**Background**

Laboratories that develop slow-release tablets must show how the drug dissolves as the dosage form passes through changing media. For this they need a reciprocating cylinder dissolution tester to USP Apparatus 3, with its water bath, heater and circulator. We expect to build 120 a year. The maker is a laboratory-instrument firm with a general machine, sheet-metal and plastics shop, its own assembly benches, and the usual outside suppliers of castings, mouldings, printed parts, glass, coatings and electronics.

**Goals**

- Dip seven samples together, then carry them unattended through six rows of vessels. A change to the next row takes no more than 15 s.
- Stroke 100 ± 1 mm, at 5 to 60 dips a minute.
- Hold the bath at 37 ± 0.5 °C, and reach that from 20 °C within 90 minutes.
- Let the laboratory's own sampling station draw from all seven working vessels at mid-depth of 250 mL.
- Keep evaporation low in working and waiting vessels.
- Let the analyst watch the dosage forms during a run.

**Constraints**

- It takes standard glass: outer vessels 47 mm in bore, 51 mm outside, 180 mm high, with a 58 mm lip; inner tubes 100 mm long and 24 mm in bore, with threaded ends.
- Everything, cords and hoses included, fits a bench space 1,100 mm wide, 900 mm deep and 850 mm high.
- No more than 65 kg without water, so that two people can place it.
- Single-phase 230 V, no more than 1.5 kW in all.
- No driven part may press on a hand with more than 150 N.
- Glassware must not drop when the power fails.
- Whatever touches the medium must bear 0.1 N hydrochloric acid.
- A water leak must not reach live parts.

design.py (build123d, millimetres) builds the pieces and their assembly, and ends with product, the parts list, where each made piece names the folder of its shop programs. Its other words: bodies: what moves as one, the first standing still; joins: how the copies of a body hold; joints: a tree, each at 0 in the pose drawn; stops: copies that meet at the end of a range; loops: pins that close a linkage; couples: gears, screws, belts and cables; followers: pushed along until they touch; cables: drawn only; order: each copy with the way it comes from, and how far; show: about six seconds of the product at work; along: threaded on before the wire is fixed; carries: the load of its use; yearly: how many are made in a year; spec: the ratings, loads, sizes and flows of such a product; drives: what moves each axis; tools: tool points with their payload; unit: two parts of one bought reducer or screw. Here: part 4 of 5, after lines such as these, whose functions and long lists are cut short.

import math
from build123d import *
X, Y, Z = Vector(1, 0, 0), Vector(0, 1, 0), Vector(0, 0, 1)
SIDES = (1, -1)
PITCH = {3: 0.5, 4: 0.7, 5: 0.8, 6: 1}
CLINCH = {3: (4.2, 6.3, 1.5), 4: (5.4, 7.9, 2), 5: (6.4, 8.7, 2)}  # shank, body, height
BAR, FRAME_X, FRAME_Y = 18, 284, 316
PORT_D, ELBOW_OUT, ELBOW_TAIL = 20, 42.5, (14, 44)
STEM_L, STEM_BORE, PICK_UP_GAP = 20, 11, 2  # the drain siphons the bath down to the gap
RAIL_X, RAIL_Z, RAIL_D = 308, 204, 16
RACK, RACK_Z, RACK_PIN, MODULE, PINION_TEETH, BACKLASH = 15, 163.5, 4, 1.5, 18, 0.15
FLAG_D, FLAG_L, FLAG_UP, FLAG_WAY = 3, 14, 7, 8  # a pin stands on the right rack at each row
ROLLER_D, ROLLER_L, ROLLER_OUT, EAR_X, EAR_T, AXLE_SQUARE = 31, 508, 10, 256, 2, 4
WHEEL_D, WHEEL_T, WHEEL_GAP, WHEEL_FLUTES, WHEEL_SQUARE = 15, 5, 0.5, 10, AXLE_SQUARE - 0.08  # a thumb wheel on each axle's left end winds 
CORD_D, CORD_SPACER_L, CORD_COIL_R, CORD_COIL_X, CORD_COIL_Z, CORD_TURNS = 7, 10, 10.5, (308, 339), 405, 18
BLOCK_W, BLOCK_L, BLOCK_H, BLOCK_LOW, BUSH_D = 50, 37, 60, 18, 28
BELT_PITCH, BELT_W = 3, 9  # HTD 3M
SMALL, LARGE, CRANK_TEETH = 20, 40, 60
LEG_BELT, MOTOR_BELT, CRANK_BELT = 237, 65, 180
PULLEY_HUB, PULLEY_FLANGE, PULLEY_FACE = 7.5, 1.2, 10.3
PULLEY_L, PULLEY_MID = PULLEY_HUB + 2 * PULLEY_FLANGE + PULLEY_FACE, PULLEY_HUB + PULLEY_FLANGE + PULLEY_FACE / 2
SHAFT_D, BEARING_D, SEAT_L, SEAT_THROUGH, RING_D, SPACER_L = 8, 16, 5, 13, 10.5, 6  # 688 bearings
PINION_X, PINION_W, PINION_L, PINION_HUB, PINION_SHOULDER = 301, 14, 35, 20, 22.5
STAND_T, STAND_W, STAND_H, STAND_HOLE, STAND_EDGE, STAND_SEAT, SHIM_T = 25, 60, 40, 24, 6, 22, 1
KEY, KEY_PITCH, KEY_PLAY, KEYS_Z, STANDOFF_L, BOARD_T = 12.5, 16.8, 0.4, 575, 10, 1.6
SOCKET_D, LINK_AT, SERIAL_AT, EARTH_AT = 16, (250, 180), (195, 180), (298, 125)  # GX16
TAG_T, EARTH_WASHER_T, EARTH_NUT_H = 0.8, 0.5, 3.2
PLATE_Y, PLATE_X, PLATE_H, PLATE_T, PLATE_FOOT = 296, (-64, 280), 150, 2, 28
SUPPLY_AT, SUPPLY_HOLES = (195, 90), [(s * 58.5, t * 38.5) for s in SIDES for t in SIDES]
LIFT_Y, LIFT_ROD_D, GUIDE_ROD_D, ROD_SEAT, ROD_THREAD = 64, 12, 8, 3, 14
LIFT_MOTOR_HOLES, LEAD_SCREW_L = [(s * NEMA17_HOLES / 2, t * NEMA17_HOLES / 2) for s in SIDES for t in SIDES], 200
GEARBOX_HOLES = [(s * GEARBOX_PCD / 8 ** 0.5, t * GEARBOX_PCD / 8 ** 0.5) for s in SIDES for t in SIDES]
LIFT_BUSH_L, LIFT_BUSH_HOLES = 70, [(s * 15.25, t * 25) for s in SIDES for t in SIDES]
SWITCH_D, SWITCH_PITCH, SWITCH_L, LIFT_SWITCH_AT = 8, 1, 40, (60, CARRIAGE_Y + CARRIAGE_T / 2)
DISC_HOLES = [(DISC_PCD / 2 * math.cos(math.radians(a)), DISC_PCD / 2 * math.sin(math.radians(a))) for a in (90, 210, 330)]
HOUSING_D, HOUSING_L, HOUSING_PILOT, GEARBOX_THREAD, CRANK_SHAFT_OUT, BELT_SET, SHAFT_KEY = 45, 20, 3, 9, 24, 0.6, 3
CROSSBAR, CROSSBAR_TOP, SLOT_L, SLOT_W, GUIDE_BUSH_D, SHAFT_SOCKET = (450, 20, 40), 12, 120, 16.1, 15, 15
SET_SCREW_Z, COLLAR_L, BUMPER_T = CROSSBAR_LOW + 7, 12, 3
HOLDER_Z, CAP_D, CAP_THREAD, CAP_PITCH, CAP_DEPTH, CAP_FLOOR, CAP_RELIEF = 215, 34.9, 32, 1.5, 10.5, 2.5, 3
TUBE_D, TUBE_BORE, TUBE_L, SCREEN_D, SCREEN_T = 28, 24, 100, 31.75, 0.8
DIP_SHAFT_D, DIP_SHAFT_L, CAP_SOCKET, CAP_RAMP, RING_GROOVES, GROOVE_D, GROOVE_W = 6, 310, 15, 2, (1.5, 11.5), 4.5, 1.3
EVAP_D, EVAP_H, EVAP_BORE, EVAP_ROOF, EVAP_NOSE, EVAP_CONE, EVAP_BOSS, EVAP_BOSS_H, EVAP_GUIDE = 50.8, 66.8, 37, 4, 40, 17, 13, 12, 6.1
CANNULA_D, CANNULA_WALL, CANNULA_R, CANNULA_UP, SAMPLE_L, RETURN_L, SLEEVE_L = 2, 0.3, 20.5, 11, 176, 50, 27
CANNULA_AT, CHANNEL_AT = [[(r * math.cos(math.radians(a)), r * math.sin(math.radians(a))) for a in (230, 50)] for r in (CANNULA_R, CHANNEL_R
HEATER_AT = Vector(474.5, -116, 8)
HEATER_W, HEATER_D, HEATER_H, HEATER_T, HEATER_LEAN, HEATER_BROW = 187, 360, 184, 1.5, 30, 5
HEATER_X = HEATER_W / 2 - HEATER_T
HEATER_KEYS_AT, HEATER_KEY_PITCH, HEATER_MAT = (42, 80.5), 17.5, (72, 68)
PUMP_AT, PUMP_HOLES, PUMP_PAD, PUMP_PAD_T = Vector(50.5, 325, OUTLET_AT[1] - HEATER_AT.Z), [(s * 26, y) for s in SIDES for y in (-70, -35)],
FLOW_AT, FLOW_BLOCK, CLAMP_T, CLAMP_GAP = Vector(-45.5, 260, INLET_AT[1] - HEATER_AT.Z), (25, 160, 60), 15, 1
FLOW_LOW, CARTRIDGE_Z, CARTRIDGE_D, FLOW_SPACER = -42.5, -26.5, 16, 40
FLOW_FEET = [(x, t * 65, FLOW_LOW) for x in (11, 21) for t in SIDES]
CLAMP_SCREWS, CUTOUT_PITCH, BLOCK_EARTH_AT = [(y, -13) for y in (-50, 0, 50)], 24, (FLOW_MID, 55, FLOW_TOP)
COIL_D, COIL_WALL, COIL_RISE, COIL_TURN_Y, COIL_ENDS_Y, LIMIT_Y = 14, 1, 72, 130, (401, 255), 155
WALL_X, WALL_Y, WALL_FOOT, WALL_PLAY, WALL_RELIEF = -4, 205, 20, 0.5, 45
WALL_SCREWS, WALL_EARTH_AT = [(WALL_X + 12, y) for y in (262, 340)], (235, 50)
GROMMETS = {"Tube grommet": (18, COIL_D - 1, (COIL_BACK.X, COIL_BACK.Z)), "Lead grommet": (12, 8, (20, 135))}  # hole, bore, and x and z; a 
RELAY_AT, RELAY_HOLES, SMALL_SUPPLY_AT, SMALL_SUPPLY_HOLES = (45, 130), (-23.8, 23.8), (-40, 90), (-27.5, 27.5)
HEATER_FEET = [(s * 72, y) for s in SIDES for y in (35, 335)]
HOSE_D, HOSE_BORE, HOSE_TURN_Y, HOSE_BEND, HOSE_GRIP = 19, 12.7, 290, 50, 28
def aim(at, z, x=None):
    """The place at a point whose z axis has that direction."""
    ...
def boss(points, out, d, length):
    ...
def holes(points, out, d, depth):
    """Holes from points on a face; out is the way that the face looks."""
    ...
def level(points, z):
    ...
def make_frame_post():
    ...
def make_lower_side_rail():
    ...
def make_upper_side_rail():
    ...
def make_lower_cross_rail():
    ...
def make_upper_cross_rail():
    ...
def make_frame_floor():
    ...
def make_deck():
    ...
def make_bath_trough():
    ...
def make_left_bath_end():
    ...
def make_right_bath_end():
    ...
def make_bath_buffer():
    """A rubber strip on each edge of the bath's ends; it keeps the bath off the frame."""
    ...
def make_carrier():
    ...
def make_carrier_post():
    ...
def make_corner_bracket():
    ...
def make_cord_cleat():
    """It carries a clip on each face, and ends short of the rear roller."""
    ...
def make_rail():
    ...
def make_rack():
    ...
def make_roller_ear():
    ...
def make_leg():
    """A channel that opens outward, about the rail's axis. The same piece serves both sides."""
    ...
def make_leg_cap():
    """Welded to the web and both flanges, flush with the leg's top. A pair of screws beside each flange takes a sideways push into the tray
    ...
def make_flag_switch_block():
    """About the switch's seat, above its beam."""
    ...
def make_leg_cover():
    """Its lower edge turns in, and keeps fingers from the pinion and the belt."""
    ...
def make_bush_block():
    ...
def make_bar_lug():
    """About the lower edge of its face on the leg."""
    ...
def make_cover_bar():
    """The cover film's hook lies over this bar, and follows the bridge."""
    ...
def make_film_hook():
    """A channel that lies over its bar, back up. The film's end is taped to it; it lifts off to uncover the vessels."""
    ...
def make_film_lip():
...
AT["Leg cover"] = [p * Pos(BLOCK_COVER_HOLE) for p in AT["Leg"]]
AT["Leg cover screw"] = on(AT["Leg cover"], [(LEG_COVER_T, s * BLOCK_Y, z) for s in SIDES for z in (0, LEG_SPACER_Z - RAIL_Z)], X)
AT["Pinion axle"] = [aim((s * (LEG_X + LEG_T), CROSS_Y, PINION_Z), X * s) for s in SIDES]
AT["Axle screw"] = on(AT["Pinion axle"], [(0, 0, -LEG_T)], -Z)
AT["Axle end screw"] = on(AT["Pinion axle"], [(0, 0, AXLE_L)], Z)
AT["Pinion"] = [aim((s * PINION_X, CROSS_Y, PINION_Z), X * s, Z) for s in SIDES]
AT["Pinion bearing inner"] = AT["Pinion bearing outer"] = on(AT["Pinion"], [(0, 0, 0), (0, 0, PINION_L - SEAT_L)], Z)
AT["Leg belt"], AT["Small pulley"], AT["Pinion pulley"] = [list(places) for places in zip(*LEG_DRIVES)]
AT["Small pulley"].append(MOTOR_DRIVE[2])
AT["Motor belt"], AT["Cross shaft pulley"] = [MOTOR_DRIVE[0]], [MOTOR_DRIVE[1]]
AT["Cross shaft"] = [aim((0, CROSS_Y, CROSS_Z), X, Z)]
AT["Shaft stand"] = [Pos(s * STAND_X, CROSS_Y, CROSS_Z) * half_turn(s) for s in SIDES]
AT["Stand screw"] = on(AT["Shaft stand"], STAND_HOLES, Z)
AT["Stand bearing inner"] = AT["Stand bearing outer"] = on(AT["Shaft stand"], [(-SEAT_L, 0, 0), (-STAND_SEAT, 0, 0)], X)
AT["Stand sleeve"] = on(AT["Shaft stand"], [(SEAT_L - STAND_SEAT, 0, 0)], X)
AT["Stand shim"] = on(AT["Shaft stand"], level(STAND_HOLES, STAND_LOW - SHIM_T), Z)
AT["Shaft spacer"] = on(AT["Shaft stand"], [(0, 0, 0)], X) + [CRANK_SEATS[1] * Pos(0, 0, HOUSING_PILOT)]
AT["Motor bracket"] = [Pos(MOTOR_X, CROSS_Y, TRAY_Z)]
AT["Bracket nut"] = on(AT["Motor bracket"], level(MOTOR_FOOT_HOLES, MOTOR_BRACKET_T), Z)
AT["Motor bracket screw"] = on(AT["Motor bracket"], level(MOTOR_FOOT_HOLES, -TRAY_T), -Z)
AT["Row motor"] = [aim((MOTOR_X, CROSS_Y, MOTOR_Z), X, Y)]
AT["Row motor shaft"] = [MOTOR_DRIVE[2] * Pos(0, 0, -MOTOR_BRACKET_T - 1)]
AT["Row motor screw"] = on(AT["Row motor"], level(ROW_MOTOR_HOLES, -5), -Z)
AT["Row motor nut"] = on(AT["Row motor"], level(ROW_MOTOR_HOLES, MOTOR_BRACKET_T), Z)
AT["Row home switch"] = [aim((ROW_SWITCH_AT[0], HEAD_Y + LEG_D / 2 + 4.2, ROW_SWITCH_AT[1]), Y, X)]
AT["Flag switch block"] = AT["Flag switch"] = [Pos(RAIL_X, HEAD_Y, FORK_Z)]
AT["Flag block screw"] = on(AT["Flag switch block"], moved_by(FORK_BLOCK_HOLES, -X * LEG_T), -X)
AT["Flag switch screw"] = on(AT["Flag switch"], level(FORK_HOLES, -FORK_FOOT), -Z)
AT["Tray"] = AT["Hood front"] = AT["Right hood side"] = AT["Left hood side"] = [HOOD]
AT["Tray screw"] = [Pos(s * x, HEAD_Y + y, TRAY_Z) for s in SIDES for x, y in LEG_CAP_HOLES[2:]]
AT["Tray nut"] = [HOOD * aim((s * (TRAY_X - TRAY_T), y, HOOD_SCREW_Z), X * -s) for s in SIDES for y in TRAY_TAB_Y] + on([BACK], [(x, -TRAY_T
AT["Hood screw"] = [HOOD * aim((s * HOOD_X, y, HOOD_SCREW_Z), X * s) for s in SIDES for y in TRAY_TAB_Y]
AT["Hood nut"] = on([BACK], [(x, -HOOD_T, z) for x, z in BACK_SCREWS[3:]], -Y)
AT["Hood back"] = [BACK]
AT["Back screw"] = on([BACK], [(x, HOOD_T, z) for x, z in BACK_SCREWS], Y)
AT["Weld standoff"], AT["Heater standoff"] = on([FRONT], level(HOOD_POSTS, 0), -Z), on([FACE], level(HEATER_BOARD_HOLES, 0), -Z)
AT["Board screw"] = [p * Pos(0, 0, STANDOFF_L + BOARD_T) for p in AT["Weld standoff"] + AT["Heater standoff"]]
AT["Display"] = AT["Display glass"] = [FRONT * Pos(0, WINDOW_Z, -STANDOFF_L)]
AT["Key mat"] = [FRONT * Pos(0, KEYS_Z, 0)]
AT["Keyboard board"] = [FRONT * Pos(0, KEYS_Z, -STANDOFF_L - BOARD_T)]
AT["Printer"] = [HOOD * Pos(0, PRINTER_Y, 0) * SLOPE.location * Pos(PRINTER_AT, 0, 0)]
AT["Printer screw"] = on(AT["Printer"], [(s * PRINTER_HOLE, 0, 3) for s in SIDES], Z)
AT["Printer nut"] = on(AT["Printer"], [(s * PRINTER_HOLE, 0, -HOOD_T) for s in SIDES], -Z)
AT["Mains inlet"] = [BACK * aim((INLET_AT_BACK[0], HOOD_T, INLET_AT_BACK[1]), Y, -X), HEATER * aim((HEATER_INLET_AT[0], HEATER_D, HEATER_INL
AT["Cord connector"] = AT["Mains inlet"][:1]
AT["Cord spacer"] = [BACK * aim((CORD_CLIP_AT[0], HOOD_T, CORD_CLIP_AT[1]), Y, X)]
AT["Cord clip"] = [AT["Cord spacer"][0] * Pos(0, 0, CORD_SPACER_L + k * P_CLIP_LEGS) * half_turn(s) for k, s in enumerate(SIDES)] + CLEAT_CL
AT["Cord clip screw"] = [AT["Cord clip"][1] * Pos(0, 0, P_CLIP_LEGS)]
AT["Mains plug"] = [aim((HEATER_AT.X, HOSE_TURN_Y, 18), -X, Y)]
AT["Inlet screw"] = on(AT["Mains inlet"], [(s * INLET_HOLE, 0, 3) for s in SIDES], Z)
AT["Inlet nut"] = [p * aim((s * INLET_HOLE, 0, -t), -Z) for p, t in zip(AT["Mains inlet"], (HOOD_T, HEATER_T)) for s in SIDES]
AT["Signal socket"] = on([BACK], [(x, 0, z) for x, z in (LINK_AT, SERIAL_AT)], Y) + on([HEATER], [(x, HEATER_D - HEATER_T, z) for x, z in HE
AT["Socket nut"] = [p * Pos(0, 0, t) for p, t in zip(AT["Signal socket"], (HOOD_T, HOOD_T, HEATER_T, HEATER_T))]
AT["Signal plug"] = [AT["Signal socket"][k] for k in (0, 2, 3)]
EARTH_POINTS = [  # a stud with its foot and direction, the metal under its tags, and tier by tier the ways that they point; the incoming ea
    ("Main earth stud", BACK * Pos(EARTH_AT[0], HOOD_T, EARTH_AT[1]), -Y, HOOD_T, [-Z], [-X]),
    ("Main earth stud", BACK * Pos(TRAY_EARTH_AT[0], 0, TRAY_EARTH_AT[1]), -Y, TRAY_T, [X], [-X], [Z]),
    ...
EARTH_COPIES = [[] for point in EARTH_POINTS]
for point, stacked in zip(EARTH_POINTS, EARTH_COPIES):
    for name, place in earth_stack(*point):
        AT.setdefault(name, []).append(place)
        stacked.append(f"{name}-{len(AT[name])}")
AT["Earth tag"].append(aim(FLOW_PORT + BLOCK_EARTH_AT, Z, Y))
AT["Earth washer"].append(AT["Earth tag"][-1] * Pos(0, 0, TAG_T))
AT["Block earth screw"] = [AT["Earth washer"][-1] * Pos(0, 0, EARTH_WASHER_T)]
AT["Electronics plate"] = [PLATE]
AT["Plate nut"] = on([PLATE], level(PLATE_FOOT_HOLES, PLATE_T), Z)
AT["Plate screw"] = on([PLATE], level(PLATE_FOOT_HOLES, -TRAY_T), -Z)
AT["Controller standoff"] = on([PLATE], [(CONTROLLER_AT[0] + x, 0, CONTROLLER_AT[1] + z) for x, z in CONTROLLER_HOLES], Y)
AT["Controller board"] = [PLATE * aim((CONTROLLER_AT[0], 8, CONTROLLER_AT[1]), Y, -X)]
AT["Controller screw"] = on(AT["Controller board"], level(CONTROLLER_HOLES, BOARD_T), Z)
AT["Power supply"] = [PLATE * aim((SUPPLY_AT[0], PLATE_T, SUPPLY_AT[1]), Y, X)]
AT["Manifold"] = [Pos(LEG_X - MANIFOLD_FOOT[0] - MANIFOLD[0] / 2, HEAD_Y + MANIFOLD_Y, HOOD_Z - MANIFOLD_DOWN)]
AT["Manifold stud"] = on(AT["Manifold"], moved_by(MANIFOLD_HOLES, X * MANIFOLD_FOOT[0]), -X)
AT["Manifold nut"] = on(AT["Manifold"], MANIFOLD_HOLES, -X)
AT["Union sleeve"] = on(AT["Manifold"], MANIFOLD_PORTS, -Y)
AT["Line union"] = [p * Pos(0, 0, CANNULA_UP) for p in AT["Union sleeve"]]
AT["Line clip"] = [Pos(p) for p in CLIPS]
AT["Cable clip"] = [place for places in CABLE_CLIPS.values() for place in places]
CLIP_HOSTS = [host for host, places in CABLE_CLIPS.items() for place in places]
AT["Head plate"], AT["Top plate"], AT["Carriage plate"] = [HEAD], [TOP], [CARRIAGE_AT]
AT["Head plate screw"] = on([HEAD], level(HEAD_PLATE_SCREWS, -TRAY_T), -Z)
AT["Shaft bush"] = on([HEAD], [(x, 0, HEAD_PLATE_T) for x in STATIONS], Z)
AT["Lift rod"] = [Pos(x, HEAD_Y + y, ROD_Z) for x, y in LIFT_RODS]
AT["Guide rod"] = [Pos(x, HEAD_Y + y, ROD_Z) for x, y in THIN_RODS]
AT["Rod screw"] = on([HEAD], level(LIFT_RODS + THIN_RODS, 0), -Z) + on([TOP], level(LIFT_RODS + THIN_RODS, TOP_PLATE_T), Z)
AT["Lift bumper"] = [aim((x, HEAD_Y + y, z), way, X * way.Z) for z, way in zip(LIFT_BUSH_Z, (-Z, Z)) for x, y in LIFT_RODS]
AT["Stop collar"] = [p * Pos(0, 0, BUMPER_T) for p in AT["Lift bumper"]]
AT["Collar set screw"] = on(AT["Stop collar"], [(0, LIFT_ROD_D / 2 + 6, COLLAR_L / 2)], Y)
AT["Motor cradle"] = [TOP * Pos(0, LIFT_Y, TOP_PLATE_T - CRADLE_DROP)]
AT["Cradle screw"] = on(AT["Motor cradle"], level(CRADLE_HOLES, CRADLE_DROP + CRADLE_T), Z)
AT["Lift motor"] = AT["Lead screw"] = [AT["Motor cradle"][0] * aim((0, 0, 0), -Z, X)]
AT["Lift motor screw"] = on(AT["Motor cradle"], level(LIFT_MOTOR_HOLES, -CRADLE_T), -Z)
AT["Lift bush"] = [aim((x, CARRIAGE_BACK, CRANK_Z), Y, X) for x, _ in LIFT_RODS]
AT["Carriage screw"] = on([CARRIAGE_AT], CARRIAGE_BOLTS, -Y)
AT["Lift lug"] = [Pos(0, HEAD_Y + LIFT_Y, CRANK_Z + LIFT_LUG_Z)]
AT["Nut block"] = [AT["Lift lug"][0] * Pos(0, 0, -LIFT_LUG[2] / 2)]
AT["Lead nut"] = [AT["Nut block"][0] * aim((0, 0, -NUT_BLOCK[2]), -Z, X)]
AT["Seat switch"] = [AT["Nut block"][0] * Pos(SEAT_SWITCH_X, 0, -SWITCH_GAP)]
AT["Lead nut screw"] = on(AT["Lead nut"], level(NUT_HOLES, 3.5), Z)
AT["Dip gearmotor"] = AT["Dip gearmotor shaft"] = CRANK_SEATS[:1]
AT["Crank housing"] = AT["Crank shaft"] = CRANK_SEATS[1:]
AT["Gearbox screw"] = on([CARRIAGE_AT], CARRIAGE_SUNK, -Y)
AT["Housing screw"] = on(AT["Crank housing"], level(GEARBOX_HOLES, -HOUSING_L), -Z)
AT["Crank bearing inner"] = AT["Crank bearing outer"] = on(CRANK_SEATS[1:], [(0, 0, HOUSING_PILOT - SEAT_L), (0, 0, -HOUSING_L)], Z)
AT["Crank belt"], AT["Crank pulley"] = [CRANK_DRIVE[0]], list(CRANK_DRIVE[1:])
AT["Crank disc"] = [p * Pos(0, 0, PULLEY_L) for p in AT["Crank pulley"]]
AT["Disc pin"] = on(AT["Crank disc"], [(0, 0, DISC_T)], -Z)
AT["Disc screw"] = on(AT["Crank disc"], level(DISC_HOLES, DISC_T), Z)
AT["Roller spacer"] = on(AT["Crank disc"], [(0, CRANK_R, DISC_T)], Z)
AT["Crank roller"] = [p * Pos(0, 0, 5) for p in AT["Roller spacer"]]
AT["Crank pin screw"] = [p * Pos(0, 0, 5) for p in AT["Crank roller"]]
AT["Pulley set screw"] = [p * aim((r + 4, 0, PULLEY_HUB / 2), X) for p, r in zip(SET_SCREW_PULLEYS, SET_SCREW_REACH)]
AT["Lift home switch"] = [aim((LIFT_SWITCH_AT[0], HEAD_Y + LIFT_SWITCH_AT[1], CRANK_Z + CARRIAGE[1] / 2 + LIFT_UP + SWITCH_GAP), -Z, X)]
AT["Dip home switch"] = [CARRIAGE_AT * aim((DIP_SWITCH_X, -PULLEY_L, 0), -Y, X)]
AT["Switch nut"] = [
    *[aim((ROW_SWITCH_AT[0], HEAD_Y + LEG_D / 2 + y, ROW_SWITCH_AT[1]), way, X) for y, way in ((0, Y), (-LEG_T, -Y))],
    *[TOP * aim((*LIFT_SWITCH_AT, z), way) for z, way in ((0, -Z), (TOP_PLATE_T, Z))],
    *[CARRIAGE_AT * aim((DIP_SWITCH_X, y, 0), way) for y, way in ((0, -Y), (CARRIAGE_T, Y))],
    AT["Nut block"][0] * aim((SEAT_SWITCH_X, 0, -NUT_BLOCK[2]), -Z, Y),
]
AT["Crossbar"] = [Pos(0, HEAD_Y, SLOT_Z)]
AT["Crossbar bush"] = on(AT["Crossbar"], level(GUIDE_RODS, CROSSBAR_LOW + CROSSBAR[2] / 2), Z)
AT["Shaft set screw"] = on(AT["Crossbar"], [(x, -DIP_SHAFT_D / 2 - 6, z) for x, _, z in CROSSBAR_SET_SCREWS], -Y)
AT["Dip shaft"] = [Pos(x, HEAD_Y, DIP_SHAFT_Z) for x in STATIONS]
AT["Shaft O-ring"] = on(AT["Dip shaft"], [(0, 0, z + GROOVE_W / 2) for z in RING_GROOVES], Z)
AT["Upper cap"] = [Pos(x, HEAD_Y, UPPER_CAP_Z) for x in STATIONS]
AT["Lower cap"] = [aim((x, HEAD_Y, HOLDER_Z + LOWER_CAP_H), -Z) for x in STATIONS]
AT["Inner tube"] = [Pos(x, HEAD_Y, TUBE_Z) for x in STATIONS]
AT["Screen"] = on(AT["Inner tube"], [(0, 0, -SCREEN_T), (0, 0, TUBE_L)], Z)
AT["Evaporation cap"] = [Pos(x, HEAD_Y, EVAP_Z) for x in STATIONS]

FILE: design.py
AT["Sample cannula"], AT["Return cannula"] = [on(AT["Evaporation cap"], [(*p, EVAP_H + CANNULA_UP)], Z) for p in CANNULA_AT]
AT["Cannula sleeve"] = [p * Pos(0, 0, -CANNULA_UP) for p in AT["Sample cannula"] + AT["Return cannula"]]

# Heater and circulator
AT["Heater base"] = AT["Heater cover"] = AT["Heater partition"] = AT["Heater tube"] = AT["Link hose"] = [HEATER]
AT["Partition nut"], AT["Partition screw"] = on([HEATER], level(WALL_SCREWS, 2 * HEATER_T), Z), on([HEATER], level(WALL_SCREWS, 0), -Z)
AT |= {name: on([HEATER], [(x, WALL_Y, z)], -Y) for name, (_, _, (x, z)) in GROMMETS.items()}
AT["Tube grommet"] += on([HEATER], [(FLOW_AT.X, HEATER_D, FLOW_AT.Z)], Y)
AT["Heater side"] = [HEATER * Pos(x, 0, 0) for x in (HEATER_X, -HEATER_X - HEATER_T)]
AT["Heater case nut"] = [HEATER * aim(p + X * s * (HEATER_X - HEATER_T), X * -s) for p in HEATER_SIDE_HOLES for s in SIDES]
AT["Heater case screw"] = [HEATER * aim(p + X * s * HEATER_W / 2, X * s) for s in SIDES for p in HEATER_SIDE_HOLES]
AT["Heater foot"] = on([HEATER], level(HEATER_FEET, 0), Z)
AT["Readout window"] = [FACE]
AT["Heater key mat"] = [FACE * Pos(*HEATER_KEYS_AT, 0)]
AT["Heater board"] = [FACE * Pos(0, 0, -STANDOFF_L - BOARD_T)]
AT["Pump"], AT["Pump pad"] = [Pos(PUMP_PORT)], [HEATER * Pos(PUMP_AT.X, PUMP_AT.Y, HEATER_T)]
AT["Pump screw"] = on(AT["Pump pad"], level(PUMP_HOLES, -HEATER_T), -Z)
AT["Heater block"] = AT["Block clamp"] = [Pos(FLOW_PORT)]
AT["Clamp screw"] = on(AT["Block clamp"], [(-CLAMP_GAP / 2 - CLAMP_T, y, z) for y, z in CLAMP_SCREWS], -X)
AT["Block spacer"] = on(AT["Heater block"], FLOW_FEET, -Z)
AT["Block spacer screw"] = [p * Pos(0, 0, FLOW_SPACER + HEATER_T) for p in AT["Block spacer"]]
AT["Heating cartridge"] = on(AT["Heater block"], [(0, FLOW_BLOCK[1] / 2, CARTRIDGE_Z)], -Y)
AT["Thermal cut-out"] = [Pos(FLOW_PORT + CUTOUT_AT)]
AT["Bath limit thermostat"] = AT["Thermostat clip"] = [HEATER * Pos(FLOW_AT.X, LIMIT_Y, FLOW_AT.Z)]
AT["Hose bead"] = on([HEATER], [COIL_CORNERS[0], COIL_CORNERS[-1]], -Y)
AT["Cut-out screw"] = on(AT["Thermal cut-out"], level(CUTOUT_HOLES, 0.8), Z)
AT["Solid state relay"] = [HEATER * Pos(*RELAY_AT, HEATER_T)]
AT["Relay screw"] = on(AT["Solid state relay"], [(0, y, 3) for y in RELAY_HOLES], Z)
AT["Relay nut"] = on(AT["Solid state relay"], [(0, y, -HEATER_T) for y in RELAY_HOLES], -Z)
AT["Heater power supply"] = [HEATER * Pos(*SMALL_SUPPLY_AT, HEATER_T)]
AT["Supply washer"] = on(AT["Heater power supply"], [(x, 0, -HEATER_T) for x in SMALL_SUPPLY_HOLES], -Z)  # a screw may enter these supplies by 2 at most
AT["Supply screw"] = on(AT["Power supply"], level(SUPPLY_HOLES, -PLATE_T), -Z) + [p * Pos(0, 0, 0.5) for p in AT["Supply washer"]]
AT["Suction hose"] = AT["Return hose"] = [Location()]
AT["Hose clip"] = [
    *[aim(Vector(end) + Y * 12, Y, -X) for route in (SUCTION_ROUTE, RETURN_ROUTE) for end in (route[0][0], route[-1][1])],
    HEATER * aim(LINK_CORNERS[0] + Z * 12, Z, Y),
    HEATER * aim(LINK_CORNERS[-1] + Y * 12, Y, Z),
]

SCREWS = {  # those of the legs, the drives and the pump, and all set screws, are set with thread lock
    **dict.fromkeys(["Board screw", "Controller screw", "Cut-out screw", "Lift motor screw"], ("ISO7380", 3, 6)),
    **dict.fromkeys(["Printer screw", "Flag switch screw", "Lead nut screw"], ("ISO4762", 3, 10)),
    "Supply screw": ("ISO7380", 3, 4),
    "Inlet screw": ("ISO10642", 3, 10),
    **dict.fromkeys(["Leg face screw", "Leg spacer screw", "Leg cover screw", "Cover bar screw", "Block spacer screw", "Pump screw", "Flag block screw"], ("ISO7380", 4, 10)),
    **dict.fromkeys(["Hood screw", "Back screw", "Heater case screw", "Relay screw", "Partition screw", "Block earth screw", "Cleat clip screw", "Cradle screw"], ("ISO7380", 4, 8)),
    **dict.fromkeys(["Deck screw", "Bush block screw", "Disc screw"], ("ISO7380", 4, 12)),
    **dict.fromkeys(["Housing screw", "Cord clip screw"], ("ISO7380", 4, 25)),
    "Buffer screw": ("ISO7380", 4, 16),
    "Post screw": ("ISO4762", 4, 10),
    "Deck end screw": ("ISO7380", 4, 40),
    **dict.fromkeys(["Rack screw", "Row motor screw", "Cleat screw"], ("ISO4762", 4, 16)),
    "Gearbox screw": ("ISO10642", 4, 16),
    **dict.fromkeys(["Rail set screw", "Pulley set screw"], ("ISO4026", 4, 4)),
    "Shaft set screw": ("ISO4026", 4, 6),
    "Collar set screw": ("ISO4026", 5, 6),
    **dict.fromkeys(["Axle end screw", "Plate screw"], ("ISO7380", 5, 8)),
    **dict.fromkeys(["Axle screw", "Tray screw", "Head plate screw", "Motor bracket screw"], ("ISO7380", 5, 10)),
    **dict.fromkeys(["Lower bracket screw", "Rod screw", "Carriage screw"], ("ISO7380", 5, 16)),
    "Upper bracket screw": ("ISO7380", 5, 20),
    "Carrier screw": ("ISO10642", 5, 20),
    "Crank pin screw": ("ISO4762", 5, 16),
    "Clamp screw": ("ISO4762", 5, 25),
    "Stand screw": ("ISO4762", 5, 50),
}
CLINCH_NUTS = {"Plate nut": 5, "Bracket nut": 5, "Tray nut": 4, "Hood nut": 4, "Heater case nut": 4, "Relay nut": 4, "Partition nut": 4, "Printer nut": 3, "Inlet nut": 3}


def make_block_spacer():
    with BuildPart() as spacer:
        hexagon(7, 0, FLOW_SPACER)
        boss([(0, 0, 0)], -Z, 4, 6)
        holes([(0, 0, FLOW_SPACER)], Z, 4, 12)
    return spacer.part


def copies(name, piece=None):
    if name in SCREWS:
        piece = make_screw(*SCREWS[name])
    elif name in CLINCH_NUTS:
        piece = make_clinch_nut(CLINCH_NUTS[name])
    return [place * piece for place in AT[name]]


if __name__ == "__main__":
    assembly = Compound(children=[
        *copies("Frame post", make_frame_post()),  # Frame post
        *copies("Lower side rail", make_lower_side_rail()),  # Lower side rail
        *copies("Upper side rail", make_upper_side_rail()),  # Upper side rail
        *copies("Lower cross rail", make_lower_cross_rail()),  # Lower cross rail
        *copies("Upper cross rail", make_upper_cross_rail()),  # Upper cross rail
        *copies("Frame floor", make_frame_floor()),  # Frame floor
        *copies("Levelling foot", make_levelling_foot()),  # Levelling foot
        *copies("Deck", make_deck()),  # Deck
        *copies("Deck screw"),  # Deck screw
        *copies("Deck end screw"),  # Deck end screw
        *copies("Post screw"),  # Post screw
        *copies("Bath trough", make_bath_trough()),  # Bath trough
        *copies("Left bath end", make_left_bath_end()),  # Left bath end
        *copies("Right bath end", make_right_bath_end()),  # Right bath end
        *copies("Bath buffer", make_bath_buffer()),  # Bath buffer
        *copies("Buffer screw"),  # Buffer screw
        *copies("Bath elbow", make_bath_elbow()),  # Bath elbow
        *copies("Drain cock", make_drain_cock()),  # Drain cock
        *copies("Drain pick-up", make_drain_pick_up()),  # Drain pick-up
        *copies("Bath temperature probe", make_bath_probe()),  # Bath temperature probe
        *copies("Bulkhead gasket", make_ring(PORT_D + 0.2, 30, 2.5)),  # Bulkhead gasket
        *copies("Bulkhead nut", make_nut(PORT_D, 26, 7)),  # Bulkhead nut
        *copies("Carrier", make_carrier()),  # Carrier
        *copies("Carrier post", make_carrier_post()),  # Carrier post
        *copies("Carrier screw"),  # Carrier screw
        *copies("Vessel", make_vessel()),  # Vessel
        *copies("Corner bracket", make_corner_bracket()),  # Corner bracket
        *copies("Roller ear", make_roller_ear()),  # Roller ear
        *copies("Upper bracket screw"),  # Upper bracket screw
        *copies("Lower bracket screw"),  # Lower bracket screw
        *copies("Rail", make_rail()),  # Rail
        *copies("Rail set screw"),  # Rail set screw
        *copies("Row bumper", make_row_bumper()),  # Row bumper
        *copies("Rack", make_rack()),  # Rack
        *copies("Rack pin", make_pin(RACK_PIN, 16)),  # Rack pin
        *copies("Rack screw"),  # Rack screw
        *copies("Row flag", make_pin(FLAG_D, FLAG_L)),  # Row flag
        *copies("Roller axle", make_roller_axle()),  # Roller axle
        *copies("Cover roller", make_cover_roller()),  # Cover roller
        *copies("Tension wheel", make_tension_wheel()),  # Tension wheel
        *copies("Cord cleat", make_cord_cleat()),  # Cord cleat
        *copies("Cleat screw"),  # Cleat screw
        *copies("Cleat clip screw"),  # Cleat clip screw
        *copies("Leg", make_leg()),  # Leg
        *copies("Leg cap", make_leg_cap()),  # Leg cap
        *copies("Bush block", make_bush_block()),  # Bush block
        *copies("Rail bush", make_ball_bush(RAIL_D, BUSH_D, BLOCK_L)),  # Rail bush
        *copies("Leg face screw"),  # Leg face screw
        *copies("Bar lug", make_bar_lug()),  # Bar lug
        *copies("Bush block screw"),  # Bush block screw
        *copies("Front cover bar", make_cover_bar()),  # Front cover bar
        *copies("Rear cover bar", make_cover_bar()),  # Rear cover bar
        *copies("Front film hook", make_film_hook()),  # Front film hook
        *copies("Rear film hook", make_film_hook()),  # Rear film hook
        *copies("Film lip", make_film_lip()),  # Film lip
        *copies("Cover bar screw"),  # Cover bar screw
        *copies("Leg spacer", make_nut(4, 7, BLOCK_W)),  # Leg spacer
        *copies("Leg spacer screw"),  # Leg spacer screw
        *copies("Leg cover", make_leg_cover()),  # Leg cover
        *copies("Leg cover screw"),  # Leg cover screw
        *copies("Pinion axle", make_pinion_axle()),  # Pinion axle
        *copies("Axle screw"),  # Axle screw
        *copies("Axle end screw"),  # Axle end screw
        *copies("Pinion", make_pinion()),  # Pinion
        *copies("Pinion bearing inner", make_ring(SHAFT_D, 10.6, SEAT_L)),  # Pinion bearing inner
        *copies("Pinion bearing outer", make_ring(10.7, BEARING_D, SEAT_L)),  # Pinion bearing outer
        *copies("Leg belt", make_belt(LEG_BELT, SMALL, LARGE)),  # Leg belt
        *copies("Small pulley", make_pulley(SMALL, SHAFT_D, 16)),  # Small pulley
        *copies("Pinion pulley", make_pulley(LARGE, PINION_HUB, 28)),  # Pinion pulley
        *copies("Motor belt", make_belt(MOTOR_BELT, SMALL, SMALL)),  # Motor belt
        *copies("Cross shaft pulley", make_pulley(SMALL, SHAFT_D, 16)),  # Cross shaft pulley
        *copies("Cross shaft", make_cross_shaft()),  # Cross shaft
        *copies("Shaft stand", make_shaft_stand()),  # Shaft stand
        *copies("Stand screw"),  # Stand screw
        *copies("Stand bearing inner", make_ring(SHAFT_D, 10.6, SEAT_L)),  # Stand bearing inner
        *copies("Stand bearing outer", make_ring(10.7, BEARING_D, SEAT_L)),  # Stand bearing outer
        *copies("Stand sleeve", make_ring(14, BEARING_D - 0.1, STAND_SEAT - 2 * SEAT_L)),  # Stand sleeve
        *copies("Stand shim", make_ring(5.1, 10, SHIM_T)),  # Stand shim
        *copies("Shaft spacer", make_ring(SHAFT_D + 0.1, RING_D, SPACER_L)),  # Shaft spacer
        *copies("Motor bracket", make_motor_bracket()),  # Motor bracket
        *copies("Bracket nut"),  # Bracket nut
        *copies("Motor bracket screw"),  # Motor bracket screw
        *copies("Row motor", make_row_motor()),  # Row motor
        *copies("Row motor shaft", make_motor_shaft(39.9, 21)),  # Row motor shaft
        *copies("Row motor screw"),  # Row motor screw
        *copies("Row motor nut", make_lock_nut()),  # Row motor nut
        *copies("Row home switch", make_switch()),  # Row home switch
        *copies("Flag switch block", make_flag_switch_block()),  # Flag switch block
        *copies("Flag block screw"),  # Flag block screw
        *copies("Flag switch", make_flag_switch()),  # Flag switch
        *copies("Flag switch screw"),  # Flag switch screw
        *copies("Tray", make_tray()),  # Tray
        *copies("Hood front", make_hood_front()),  # Hood front
        *copies("Right hood side", make_right_hood_side()),  # Right hood side
        *copies("Left hood side", make_left_hood_side()),  # Left hood side
        *copies("Tray screw"),  # Tray screw
        *copies("Tray nut"),  # Tray nut
        *copies("Hood screw"),  # Hood screw
        *copies("Hood nut"),  # Hood nut
        *copies("Hood back", make_hood_back()),  # Hood back
        *copies("Back screw"),  # Back screw
        *copies("Weld standoff", make_weld_standoff()),  # Weld standoff
        *copies("Heater standoff", make_weld_standoff()),  # Heater standoff
        *copies("Board screw"),  # Board screw
        *copies("Display", make_display()),  # Display
        *copies("Display glass", make_display_glass()),  # Display glass
        *copies("Key mat", make_key_mat()),  # Key mat
        *copies("Keyboard board", make_keyboard_board()),  # Keyboard board
        *copies("Printer", make_printer()),  # Printer
        *copies("Printer screw"),  # Printer screw
        *copies("Printer nut"),  # Printer nut
        *copies("Mains inlet", make_mains_inlet()),  # Mains inlet
        *copies("Cord connector", make_cord_connector()),  # Cord connector
        *copies("Cord spacer", make_ring(4.3, 8, CORD_SPACER_L)),  # Cord spacer
        *copies("Cord clip", make_cord_clip()),  # Cord clip
        *copies("Cord clip screw"),  # Cord clip screw
        *copies("Mains plug", make_mains_plug()),  # Mains plug
        *copies("Inlet screw"),  # Inlet screw
        *copies("Inlet nut"),  # Inlet nut
        *copies("Signal socket", make_socket()),  # Signal socket
        *copies("Socket nut", make_nut(SOCKET_D, 19, 2.5)),  # Socket nut
        *copies("Signal plug", make_plug()),  # Signal plug
        *copies("Main earth stud", make_pin(4, 18)),  # Main earth stud
        *copies("Earth stud", make_pin(4, 10)),  # Earth stud
        *copies("Earth weld stud", make_weld_stud()),  # Earth weld stud
        *copies("Earth tag", make_earth_tag()),  # Earth tag
        *copies("Earth washer", make_ring(4.3, 8, EARTH_WASHER_T)),  # Earth washer
        *copies("Earth nut", make_nut(4, 7, EARTH_NUT_H)),  # Earth nut
        *copies("Electronics plate", make_electronics_plate()),  # Electronics plate
        *copies("Plate nut"),  # Plate nut
        *copies("Plate screw"),  # Plate screw
        *copies("Controller standoff", make_ring(3, CLINCH[3][0], 8)),  # Controller standoff
        *copies("Controller board", make_controller_board()),  # Controller board
        *copies("Controller screw"),  # Controller screw
        *copies("Power supply", make_power_supply("Power supply", SUPPLY_HOLES)),  # Power supply
        *copies("Manifold", make_manifold()),  # Manifold
        *copies("Manifold stud", make_weld_stud()),  # Manifold stud
        *copies("Manifold nut", make_nut(4, 7, 3.2)),  # Manifold nut
        *copies("Line union", make_return_cannula()),  # Line union
        *copies("Union sleeve", make_ring(1.5, 4, SLEEVE_L)),  # Union sleeve
        *copies("Line clip", make_line_clip()),  # Line clip
        *copies("Cable clip", make_line_clip()),  # Cable clip
        *copies("Head plate", make_head_plate()),  # Head plate
        *copies("Top plate", make_top_plate()),  # Top plate
        *copies("Carriage plate", make_carriage_plate()),  # Carriage plate
        *copies("Head plate screw"),  # Head plate screw
        *copies("Shaft bush", make_shaft_bush()),  # Shaft bush
        *copies("Lift rod", make_lift_rod()),  # Lift rod
        *copies("Guide rod", make_guide_rod()),  # Guide rod
        *copies("Rod screw"),  # Rod screw
        *copies("Lift bumper", make_lift_bumper()),  # Lift bumper
        *copies("Stop collar", make_stop_collar()),  # Stop collar
        *copies("Collar set screw"),  # Collar set screw
        *copies("Motor cradle", make_motor_cradle()),  # Motor cradle
        *copies("Cradle screw"),  # Cradle screw
        *copies("Lift motor", make_lift_motor()),  # Lift motor
        *copies("Lead screw", make_lead_screw()),  # Lead screw
        *copies("Lift motor screw"),  # Lift motor screw
        *copies("Lift bush", make_lift_bush()),  # Lift bush
        *copies("Carriage screw"),  # Carriage screw
        *copies("Lift lug", make_lift_lug()),  # Lift lug
        *copies("Nut block", make_nut_block()),  # Nut block
        *copies("Lead nut", make_lead_nut()),  # Lead nut
        *copies("Lead nut screw"),  # Lead nut screw
        *copies("Dip gearmotor", make_dip_gearmotor()),  # Dip gearmotor
        *copies("Dip gearmotor shaft", make_motor_shaft(19.9, CRANK_SHAFT_OUT, keyed=True)),  # Dip gearmotor shaft
        *copies("Crank housing", make_crank_housing()),  # Crank housing
        *copies("Crank shaft", make_crank_shaft()),  # Crank shaft
        *copies("Gearbox screw"),  # Gearbox screw
        *copies("Housing screw"),  # Housing screw
        *copies("Crank bearing inner", make_ring(SHAFT_D, 10.6, SEAT_L)),  # Crank bearing inner
        *copies("Crank bearing outer", make_ring(10.7, BEARING_D, SEAT_L)),  # Crank bearing outer
        *copies("Crank belt", make_belt(CRANK_BELT, CRANK_TEETH, CRANK_TEETH)),  # Crank belt
        *copies("Crank pulley", make_pulley(CRANK_TEETH, SHAFT_D, 22, DISC_HOLES)),  # Crank pulley
        *copies("Crank disc", make_crank_disc()),  # Crank disc
        *copies("Disc pin", make_pin(SHAFT_D, 10)),  # Disc pin
        *copies("Disc screw"),  # Disc screw
        *copies("Roller spacer", make_ring(5.1, 8, 5)),  # Roller spacer
        *copies("Crank roller", make_ring(5, 16, 5)),  # Crank roller
        *copies("Crank pin screw"),  # Crank pin screw
        *copies("Pulley set screw"),  # Pulley set screw
        *copies("Lift home switch", make_switch()),  # Lift home switch
        *copies("Dip home switch", make_switch()),  # Dip home switch
        *copies("Seat switch", make_switch()),  # Seat switch
        *copies("Switch nut", make_nut(SWITCH_D, 13, 4)),  # Switch nut
        *copies("Crossbar", make_crossbar()),  # Crossbar
        *copies("Crossbar bush", make_ball_bush(GUIDE_ROD_D, GUIDE_BUSH_D, 45)),  # Crossbar bush
        *copies("Shaft set screw"),  # Shaft set screw
        *copies("Dip shaft", make_dip_shaft()),  # Dip shaft
        *copies("Shaft O-ring", make_o_ring(GROOVE_D, 1)),  # Shaft O-ring
        *copies("Upper cap", make_upper_cap()),  # Upper cap
        *copies("Lower cap", make_lower_cap()),  # Lower cap
        *copies("Inner tube", make_inner_tube()),  # Inner tube
        *copies("Screen", make_screen()),  # Screen
        *copies("Evaporation cap", make_evaporation_cap()),  # Evaporation cap
        *copies("Sample cannula", make_sample_cannula()),  # Sample cannula
        *copies("Return cannula", make_return_cannula()),  # Return cannula
        *copies("Cannula sleeve", make_ring(1.5, 4, SLEEVE_L)),  # Cannula sleeve
        *copies("Heater base", make_heater_base()),  # Heater base
        *copies("Heater cover", make_heater_cover()),  # Heater cover
        *copies("Heater partition", make_heater_partition()),  # Heater partition
        *copies("Partition nut"),  # Partition nut
        *copies("Partition screw"),  # Partition screw
        *copies("Tube grommet", make_grommet("Tube grommet")),  # Tube grommet
        *copies("Lead grommet", make_grommet("Lead grommet")),  # Lead grommet
        *copies("Heater tube", make_heater_tube()),  # Heater tube
        *copies("Hose bead", make_hose_bead()),  # Hose bead

        *copies("Link hose", make_hose(LINK_ROUTE)),  # Link hose
        *copies("Heater side", make_heater_side()),  # Heater side
        *copies("Heater case nut"),  # Heater case nut
        *copies("Heater case screw"),  # Heater case screw
        *copies("Heater foot", make_foot(20, 16.8, HEATER_AT.Z)),  # Heater foot
        *copies("Readout window", make_readout_window()),  # Readout window
        *copies("Heater key mat", make_heater_key_mat()),  # Heater key mat
        *copies("Heater board", make_heater_board()),  # Heater board
        *copies("Pump", make_pump()),  # Pump
        *copies("Pump pad", make_pump_pad()),  # Pump pad
        *copies("Pump screw"),  # Pump screw
        *copies("Heater block", make_heater_block()),  # Heater block
        *copies("Block clamp", make_block_clamp()),  # Block clamp
        *copies("Clamp screw"),  # Clamp screw
        *copies("Block earth screw"),  # Block earth screw
        *copies("Block spacer", make_block_spacer()),  # Block spacer
        *copies("Block spacer screw"),  # Block spacer screw
        *copies("Heating cartridge", make_pin(CARTRIDGE_D, FLOW_BLOCK[1])),  # Heating cartridge
        *copies("Thermal cut-out", make_cutout()),  # Thermal cut-out
        *copies("Bath limit thermostat", make_bath_limit()),  # Bath limit thermostat
        *copies("Thermostat clip", make_limit_clip()),  # Thermostat clip
        *copies("Cut-out screw"),  # Cut-out screw
        *copies("Solid state relay", make_relay()),  # Solid state relay
        *copies("Relay screw"),  # Relay screw
        *copies("Relay nut"),  # Relay nut
        *copies("Heater power supply", make_power_supply("Heater power supply", [(x, 0) for x in SMALL_SUPPLY_HOLES])),  # Heater power supply
        *copies("Supply washer", make_ring(3.2, 7, 0.5)),  # Supply washer
        *copies("Supply screw"),  # Supply screw
        *copies("Suction hose", make_hose(SUCTION_ROUTE)),  # Suction hose
        *copies("Return hose", make_hose(RETURN_ROUTE)),  # Return hose
        *copies("Hose clip", make_hose_clip()),  # Hose clip
    ])


# The product

WHITE, ALUMINIUM, EXTRUDED, SHEET, STAINLESS = "#dde4e8 paint", "aluminium 6061-T6", "aluminium 6063-T6", "aluminium 5052-H32", "stainless steel 304"
MADE = {
    **dict.fromkeys(["Frame post", "Lower side rail", "Upper side rail", "Lower cross rail", "Upper cross rail", "Corner bracket", "Rear cover bar"], (ALUMINIUM, WHITE)),
    **dict.fromkeys(["Frame floor", "Deck", "Leg cover", "Tray", "Hood front", "Right hood side", "Left hood side", "Hood back", "Cord cleat"], (SHEET, WHITE)),
    **dict.fromkeys(["Leg", "Heater base", "Heater cover", "Heater side"], ("steel DC01", WHITE)),
    **dict.fromkeys(["Bath trough", "Left bath end", "Right bath end"], ("acrylic", "clear")),
    **dict.fromkeys(["Bush block", "Shaft stand", "Head plate", "Top plate", "Carriage plate", "Lift lug", "Crank disc", "Crank housing", "Crossbar", "Flag switch block"], (ALUMINIUM, "anodised aluminium")),
    **dict.fromkeys(["Heater block", "Block clamp"], (ALUMINIUM, "aluminium")),
    **dict.fromkeys(["Electronics plate", "Heater partition"], (SHEET, "aluminium")),
    **dict.fromkeys(["Carrier", "Manifold", "Nut block"], ("acetal (POM)", "#e6ebe6 plastic")),
    **dict.fromkeys(["Upper cap", "Lower cap", "Evaporation cap"], ("PP", "#e6ebe6 plastic")),  # they bear 0.1 N hydrochloric acid
    **dict.fromkeys(["Rail", "Lift rod", "Guide rod", "Cross shaft"], ("hardened shaft steel", "chrome")),
    **dict.fromkeys(["Rack", "Pinion axle", "Crank shaft"], ("stainless steel 303", "stainless steel")),
    **dict.fromkeys(["Dip shaft", "Sample cannula", "Return cannula", "Line union", "Heater tube", "Hose bead"], ("stainless steel 316", "stainless steel")),
    **dict.fromkeys(["Roller ear", "Bar lug"], (STAINLESS, "stainless steel")),
    **dict.fromkeys(["Motor bracket", "Motor cradle"], ("mild steel S235", "zinc steel")),
    **dict.fromkeys(["Row bumper", "Lift bumper", "Pump pad"], ("rubber NBR", "black rubber")),
    **dict.fromkeys(["Key mat", "Heater key mat"], ("silicone", "#8599b3 plastic")),
    **dict.fromkeys(["Controller board", "Keyboard board", "Heater board"], ("FR4", "green")),
    "Bath buffer": ("rubber EPDM", "#251a33 plastic"),
    "Carrier post": ("PP", "#cfcca6 plastic"),
    "Front cover bar": (ALUMINIUM, "#7383b5 paint"),
    "Front film hook": (EXTRUDED, "#7383b5 paint"),
    "Film lip": ("polycarbonate", "clear"),
    "Rear film hook": (EXTRUDED, WHITE),
    "Pinion": ("brass C360", "brass"),
    "Leg cap": ("mild steel S235", WHITE),
    "Readout window": ("acrylic", "#7d0d10 plastic"),
}


def thread(d, start, end, male=False, pitch=None):
    return {"male": male, "d": d, "pitch": pitch or PITCH[d], "from": list(start), "to": list(end)}


def threads(points, d, z0, z1):
    return [thread(d, (p[0], p[1], z0), (p[0], p[1], z1)) for p in points]


def unit(name, material, finish, grams, *tapped_holes, **more):
    return {"bought": name, "material": material, "finish": finish, "grams": grams, **({"threads": list(tapped_holes)} if tapped_holes else {}), **more}


def pulley(teeth, bore, hub, grams, *more, extra=""):
    return unit(f"timing pulley HTD 3M, {teeth} teeth, 9 mm belt, ordered with bore {bore} and one M4 set screw hole{extra}", "aluminium", "aluminium", grams, thread(4, (bore / 2, 0, PULLEY_HUB / 2), (hub / 2, 0, PULLEY_HUB / 2)), *more)


def belt(teeth):
    return unit(f"timing belt HTD 3M, 3 mm pitch, 9 wide, endless, {teeth * BELT_PITCH} long", "rubber", "black rubber", round(0.06 * teeth), flexible=True)


def hose(material, grams):
    return unit(f"{material} hose 12.7 x 19, cut to length", material, "clear", grams, tube=HOSE_D)


def standoff(material, finish, grams):
    return unit(f"tapped weld stud M3, 5.5 x 10, ISO 13918 IT, {material}", material, finish, grams, thread(3, (0, 0, STANDOFF_L), (0, 0, STANDOFF_L - 7)))


ROW_MOTOR = "NEMA stepper motor 23, 56 x 56, D shaft 8, 1.16 N m, 1.5 A"
LIFT_MOTOR = f"lead screw stepper motor 17 x 40, Tr8 x 2, {LEAD_SCREW_L} long, 0.42 N m, 1.7 A, with spring-applied brake 24 V, 0.25 N m"
BATH_LIMIT = "bimetal disc thermostat cut-out with spring clip for 14 pipe, 60 C, opens when hot, reset by hand, 10 A"
DIP_MOTOR = "geared stepper motor NEMA 17 x 48, 1.7 A, planetary 10:1, 4 N m at its output, shaft 8 with key 3"
ROLLER = "spring roller with 0.2 PET cover film, 508 wide"
SLEEVE = unit("tube 1.5 x 4, cut 27 long", "rubber FKM", "black rubber", 0.5)
CLIP = unit("self-adhesive tube and cable clip 12 x 12", "PA6", "white plastic", 0.5)
STEM = thread(PORT_D, (0, 0, -STEM_L), (0, 0, 0), True, 1.5)
BOUGHT = {
    **{name: {"bought": f"{standard} M{d}x{length}", "finish": "stainless steel"} for name, (standard, d, length) in SCREWS.items()},
    **{name: {"bought": f"CLINCH M{d}"} for name, d in CLINCH_NUTS.items()},
    **{f"{where} bearing {ring}": {"bought": "BEARING 688"} for where in ("Pinion", "Stand", "Crank") for ring in ("inner", "outer")},
    **{name: unit("inductive proximity switch M8 x 1, factor 1, 2 mm on all metals, 24 V, NPN", "brass", "nickel", 12, thread(SWITCH_D, (0, 0, 0), (0, 0, -SWITCH_L), True, SWITCH_PITCH)) for name in ("Row home switch", "Lift home switch", "Dip home switch", "Seat switch")},
    "Flag switch": unit("slotted optical switch, L form 13.4 x 12 x 12, slot 6, IP64, 24 V, NPN, on when dark", "PBT", "black plastic", 2),
    "Crank roller": {"bought": "BEARING 625"},
    "Supply washer": {"bought": "ISO7089 M3"},
    "Rack pin": {"bought": "ISO2338 4x16"},
    "Row flag": {"bought": f"ISO2338 {FLAG_D}x{FLAG_L}", "finish": "stainless steel"},
    "Disc pin": {"bought": "ISO2338 8x10"},
    "Row motor nut": {"bought": "ISO10511 M4"},
    **dict.fromkeys(["Earth nut", "Manifold nut"], {"bought": "ISO4032 M4"}),
    "Switch nut": {"bought": "ISO4035 M8x1"},
    "Earth stud": {"bought": "STUD M4x10"},
    "Main earth stud": {"bought": "STUD M4x18"},
    "Controller standoff": {"bought": "STANDOFF M3x8"},
    "Heater foot": {"bought": "FOOT 20x8"},
    "Shaft O-ring": {"bought": "ORING 4.5x1", "material": "rubber FKM"},
    "Levelling foot": unit("rubber foot with stud 20 x 15, M6 x 18, 40 kg", "rubber and zinc steel", "black rubber", 11, thread(6, (0, 0, 0), (0, 0, BAR), True)),
    "Bath elbow": unit("bulkhead elbow M20 x 1.5, hose tail 12.7", "PP", "black plastic", 22, STEM),
    "Drain cock": unit("bulkhead drain cock M20 x 1.5, hose tail 12.7", "PP", "black plastic", 28, STEM),
    "Drain pick-up": unit("push-in dip tube elbow 11 x 8, cut to length", "PP", "clear", 2),
    "Bath temperature probe": unit("NTC temperature probe 10 k in a bulkhead M20 x 1.5", "stainless steel 316", "stainless steel", 45, STEM),
    "Bulkhead gasket": unit("flat gasket 20 x 30 x 2.5", "rubber EPDM", "black rubber", 1),
    "Bulkhead nut": unit("back nut M20 x 1.5", "PP", "dark grey plastic", 3, thread(PORT_D, (0, 0, 0), (0, 0, 7), pitch=1.5)),
    "Vessel": unit("outer tube 300 mL, USP Apparatus 3, 47 x 180", "glass", "clear", 135),
    "Inner tube": unit("inner tube 100 long, USP Apparatus 3, threaded ends", "glass", "clear", 46, *[thread(CAP_THREAD, (0, 0, z), (0, 0, z + TUBE_THREAD_L), True, CAP_PITCH) for z in (0, TUBE_L - TUBE_THREAD_L)]),
    "Screen": unit("woven screen 31.75, 20 mesh", "PP", "white plastic", 0.3, flexible=True),
    "Cannula sleeve": SLEEVE,
    "Union sleeve": SLEEVE,
    "Line clip": CLIP,
    "Cable clip": CLIP,
    "Roller axle": unit(ROLLER, STAINLESS, "stainless steel", 150),
    "Cover roller": unit(ROLLER, "aluminium and PET", "#e3e9e6 plastic", 260),
    "Tension wheel": unit(f"push-on fluted thumb wheel {WHEEL_D} x {WHEEL_T} for a square of {AXLE_SQUARE}", "PA6", "grey plastic", 1),
    "Rail bush": unit("LM16UU linear ball bearing, 16 x 28 x 37, sealed, 774 N", "bearing steel", "ground steel", 69),
    "Crossbar bush": unit("LM8LUU linear ball bearing, 8 x 15 x 45, sealed, 431 N", "bearing steel", "ground steel", 31),
    "Lift bush": unit("housed linear ball bush 12, long, block 42 x 70 x 28, 657 N", "aluminium", "aluminium", 205, *threads(LIFT_BUSH_HOLES, 5, 0, 12)),
    "Shaft bush": unit("flanged plain bush 1/4 x 5/16 x 5/16 inch, flange 1/2, plastic", "filled PA6 with solid lubricant", "dark grey plastic", 0.35),
    "Stop collar": unit("shaft collar 12 x 26 x 12", "stainless steel 303", "stainless steel", 39, thread(5, (0, 6, COLLAR_L / 2), (0, 13, COLLAR_L / 2))),
    "Leg spacer": unit("hexagon standoff M4 x 50", "brass", "nickel", 13, thread(4, (0, 0, 0), (0, 0, BLOCK_W))),
    "Block spacer": unit("hexagon standoff M4 x 40, male and female", "stainless steel 303", "stainless steel", 13, thread(4, (0, 0, 0), (0, 0, -6), True), thread(4, (0, 0, FLOW_SPACER), (0, 0, FLOW_SPACER - 12))),
    "Weld standoff": standoff("aluminium", "aluminium", 0.55),
    "Heater standoff": standoff("mild steel S235", "copper plated steel", 1.6),
    "Earth weld stud": unit("weld stud M4 x 10, ISO 13918 PT, steel 4.8, copper plated", "mild steel S235", "copper plated steel", 0.9, thread(4, (0, 0, 2), (0, 0, 10), True)),
    "Manifold stud": unit("weld stud M4 x 10, ISO 13918 PT, A2", STAINLESS, "stainless steel", 0.9, thread(4, (0, 0, 2), (0, 0, 10), True)),
    "Stand shim": unit("shim ring 5 x 10, DIN 988, chosen from 0.1 to 2", "steel", "ground steel", 0.5),
    "Stand sleeve": unit("spacer sleeve 14 x 15.9 x 12", "aluminium", "aluminium", 1.5),
    "Shaft spacer": unit("spacer sleeve 8 x 10.5 x 6", "steel", "zinc steel", 1.6),
    "Roller spacer": unit("spacer sleeve 5 x 8 x 5", "steel", "zinc steel", 1.2),
    "Pinion pulley": pulley(LARGE, PINION_HUB, 28, 34),
    "Small pulley": pulley(SMALL, SHAFT_D, 16, 10),
    "Cross shaft pulley": pulley(SMALL, SHAFT_D, 16, 10),
    "Crank pulley": pulley(CRANK_TEETH, SHAFT_D, 22, 90, *threads(DISC_HOLES, 4, PULLEY_L, PULLEY_L - 11), extra=", keyway 3 and three M4 in its face"),
    "Leg belt": belt(LEG_BELT),
    "Motor belt": belt(MOTOR_BELT),
    "Crank belt": belt(CRANK_BELT),
    "Row motor": unit(ROW_MOTOR, "laminated steel", "black paint", 677),
    "Row motor shaft": unit(ROW_MOTOR, "stainless steel 303", "ground steel", 23),
    "Lift motor": unit(LIFT_MOTOR, "laminated steel", "black paint", 434, *threads(LIFT_MOTOR_HOLES, 3, 0, -4.5)),
    "Lead screw": unit(LIFT_MOTOR, STAINLESS, "rolled steel", 76, thread(8, (0, 0, 3), (0, 0, LEAD_SCREW_L), True, 2)),
    "Lead nut": unit(LIFT_MOTOR, "brass", "brass", 14, thread(8, (0, 0, -10), (0, 0, 5), pitch=2)),
    "Dip gearmotor": unit(DIP_MOTOR, "laminated steel", "black paint", 683, *threads(GEARBOX_HOLES, 4, 0, -GEARBOX_THREAD)),
    "Dip gearmotor shaft": unit(DIP_MOTOR, "stainless steel 303", "ground steel", 17),
    "Display": unit("character LCD module 4004, 40 x 4, 190 x 54, 5 V", "FR4 and steel", "black paint", 110),
    "Display glass": unit("character LCD module 4004, 40 x 4, 190 x 54, 5 V", "glass", "#2c6414 plastic", 30),
    "Printer": unit("impact panel printer, 57 mm paper, 5 V 1.5 A, serial", "ABS", "#c2c8c6 plastic", 240),
    "Power supply": unit("enclosed power supply 24 V 150 W, 6.5 A, 159 x 97 x 30", "aluminium", "aluminium", 480, *threads(SUPPLY_HOLES, 3, 0, 3)),
    "Heater power supply": unit("enclosed power supply 24 V 25 W, 1.1 A, 78 x 51 x 28", "aluminium", "aluminium", 170, *threads([(x, 0) for x in SMALL_SUPPLY_HOLES], 3, 0, 3)),
    "Mains inlet": unit("IEC appliance inlet with switch and fuse, C14, 10 A, screwed", "PA6", "black plastic", 30),
    "Cord connector": unit("IEC C13 connector, angled down, 10 A, moulded on the cord", "PVC", "black plastic", 25),
    "Mains plug": unit("earthed mains plug CEE 7/7, moulded on a coiled cord H05BQ-F 3 x 0.75", "PVC", "black plastic", 196),
    "Cord clip": unit("moulded cable P-clip for a 7 mm cord, screw M4", "PA6", "black plastic", 0.7),
    "Cord spacer": unit("spacer sleeve 4.3 x 8 x 10", "aluminium", "aluminium", 1),
    **{name: unit(f"rubber grommet {hole} x {bore}, 1.5 mm panel", "rubber EPDM", "black rubber", round(0.08 * hole, 1), flexible=True) for name, (hole, bore, _) in GROMMETS.items()},
    "Signal socket": unit("GX aviation connector, 16 mm panel socket, 5 pins", "zinc alloy", "nickel", 12, thread(SOCKET_D, (0, 0, 0), (0, 0, 11.5), True, 1)),
    "Socket nut": unit("panel nut M16 x 1", "brass", "nickel", 1.4, thread(SOCKET_D, (0, 0, 0), (0, 0, 2.5), pitch=1)),
    "Signal plug": unit("GX aviation connector, 16 mm cable plug, 5 pins", "zinc alloy", "nickel", 18, thread(SOCKET_D, (0, 0, 5.5), (0, 0, 11.5), pitch=1)),
    "Earth washer": unit("toothed lock washer M4, DIN 6798 A", "spring steel", "zinc steel", 0.15),
    "Earth tag": unit("ring terminal M4", "copper", "tin", 1),
    "Pump": unit("magnetic-drive centrifugal pump 24 V 15 W, 8 L/min, with dry-run signal", "PPS", "black plastic", 520, *threads(PUMP_HOLES, 4, HEATER_T + PUMP_PAD_T - PUMP_AT.Z, HEATER_T + PUMP_PAD_T - PUMP_AT.Z + 8)),
    "Heating cartridge": unit("cartridge heater 16 x 160, 230 V 800 W", STAINLESS, "stainless steel", 140),
    "Thermal cut-out": unit("bimetal disc thermostat cut-out, 120 C, opens when hot, reset by hand, 10 A", "phenolic", "black plastic", 6),
    "Bath limit thermostat": unit(BATH_LIMIT, "phenolic", "black plastic", 6),
    "Thermostat clip": unit(BATH_LIMIT, "stainless spring steel 301", "stainless steel", 2, flexible=True),
    "Solid state relay": unit("SSR-10DA solid state relay, load 10 A at 240 V AC, input 3 to 32 V DC", "plastic, potted", "white plastic", 103),
    "Hose clip": unit("worm-drive hose clip 12 to 22", STAINLESS, "stainless steel", 12),
    "Suction hose": hose("silicone", 130),
    "Return hose": hose("silicone", 55),
    "Link hose": hose("silicone", 29),
}
FOLDERS = {"Front cover bar": "cover_bar", "Rear cover bar": "cover_bar", "Front film hook": "film_hook", "Rear film hook": "film_hook", "Line union": "return_cannula"}


def named(name, *which):
    """The names of a piece's copies: all of them, or those with these numbers."""
    return [f"{name}-{k}" for k in which or range(1, len(AT[name]) + 1)]


def all_of(*names):
    return [copy for name in names for copy in named(name)]


def pairs(a, b, how):
    """Joins the copies of a, in turn, to those of b; each of b takes an equal share."""
    a, b = [named(v) if isinstance(v, str) else v for v in (a, b)]
    return [[copy, b[k * len(b) // len(a)], how] for k, copy in enumerate(a)]


def put(pieces, way=None, travel=0, **more):
    step = {"put": named(pieces) if isinstance(pieces, str) else pieces, **more}
    return [{**step, "from": [round(v, 4) for v in way], "travel": travel} if way else step]


def along_axis(name, travel, *which, sense=1):
    """Copies that go in along their own axis, one step for each direction."""
    steps = {}
    for copy in named(name, *which):
        way = Plane(AT[name][int(copy.rpartition("-")[2]) - 1]).z_dir * sense
        steps.setdefault(tuple(round(v, 4) + 0.0 for v in way), []).append(copy)
    return [step for way, some in steps.items() for step in put(some, way, travel)]


def screw_in(name, *which):
    return along_axis(name, SCREWS[name][2] + 12, *which)


def group(name, *steps):
    return [{"group": name, "steps": [step for some in steps for step in some]}]


def fit(name, way, travel, *steps):
    """Builds a group on the bench, and puts it in."""
    return group(name, *steps) + put(["@" + name], way, travel)


def bearing(where, k):
    return [f"{where} bearing inner-{k}", f"{where} bearing outer-{k}"]


def earth(k):
    """The stud of an earth point, and then its washers, tags and nuts one by one."""
    (stud, *stacked), way = EARTH_COPIES[k - 1], EARTH_POINTS[k - 1][2]
    return put([stud], way if stud in named("Earth weld stud") else -way, 25) + [step for copy in stacked for step in put([copy], way, 25)]


def clips_on(host):
    return [copy for copy, where in zip(named("Cable clip"), CLIP_HOSTS) if where == host]

ROW_SWITCH_STEPS = [
    put("Row home switch", Y, 45), put(named("Switch nut", 1), Y, 10), put(named("Switch nut", 2), -Y, 38), put(clips_on("Leg-1"), X, 60),
    fit("flag switch", X, 60, put("Flag switch block"), put("Flag switch", -Z, 10), screw_in("Flag switch screw")), screw_in("Flag block screw"),
]
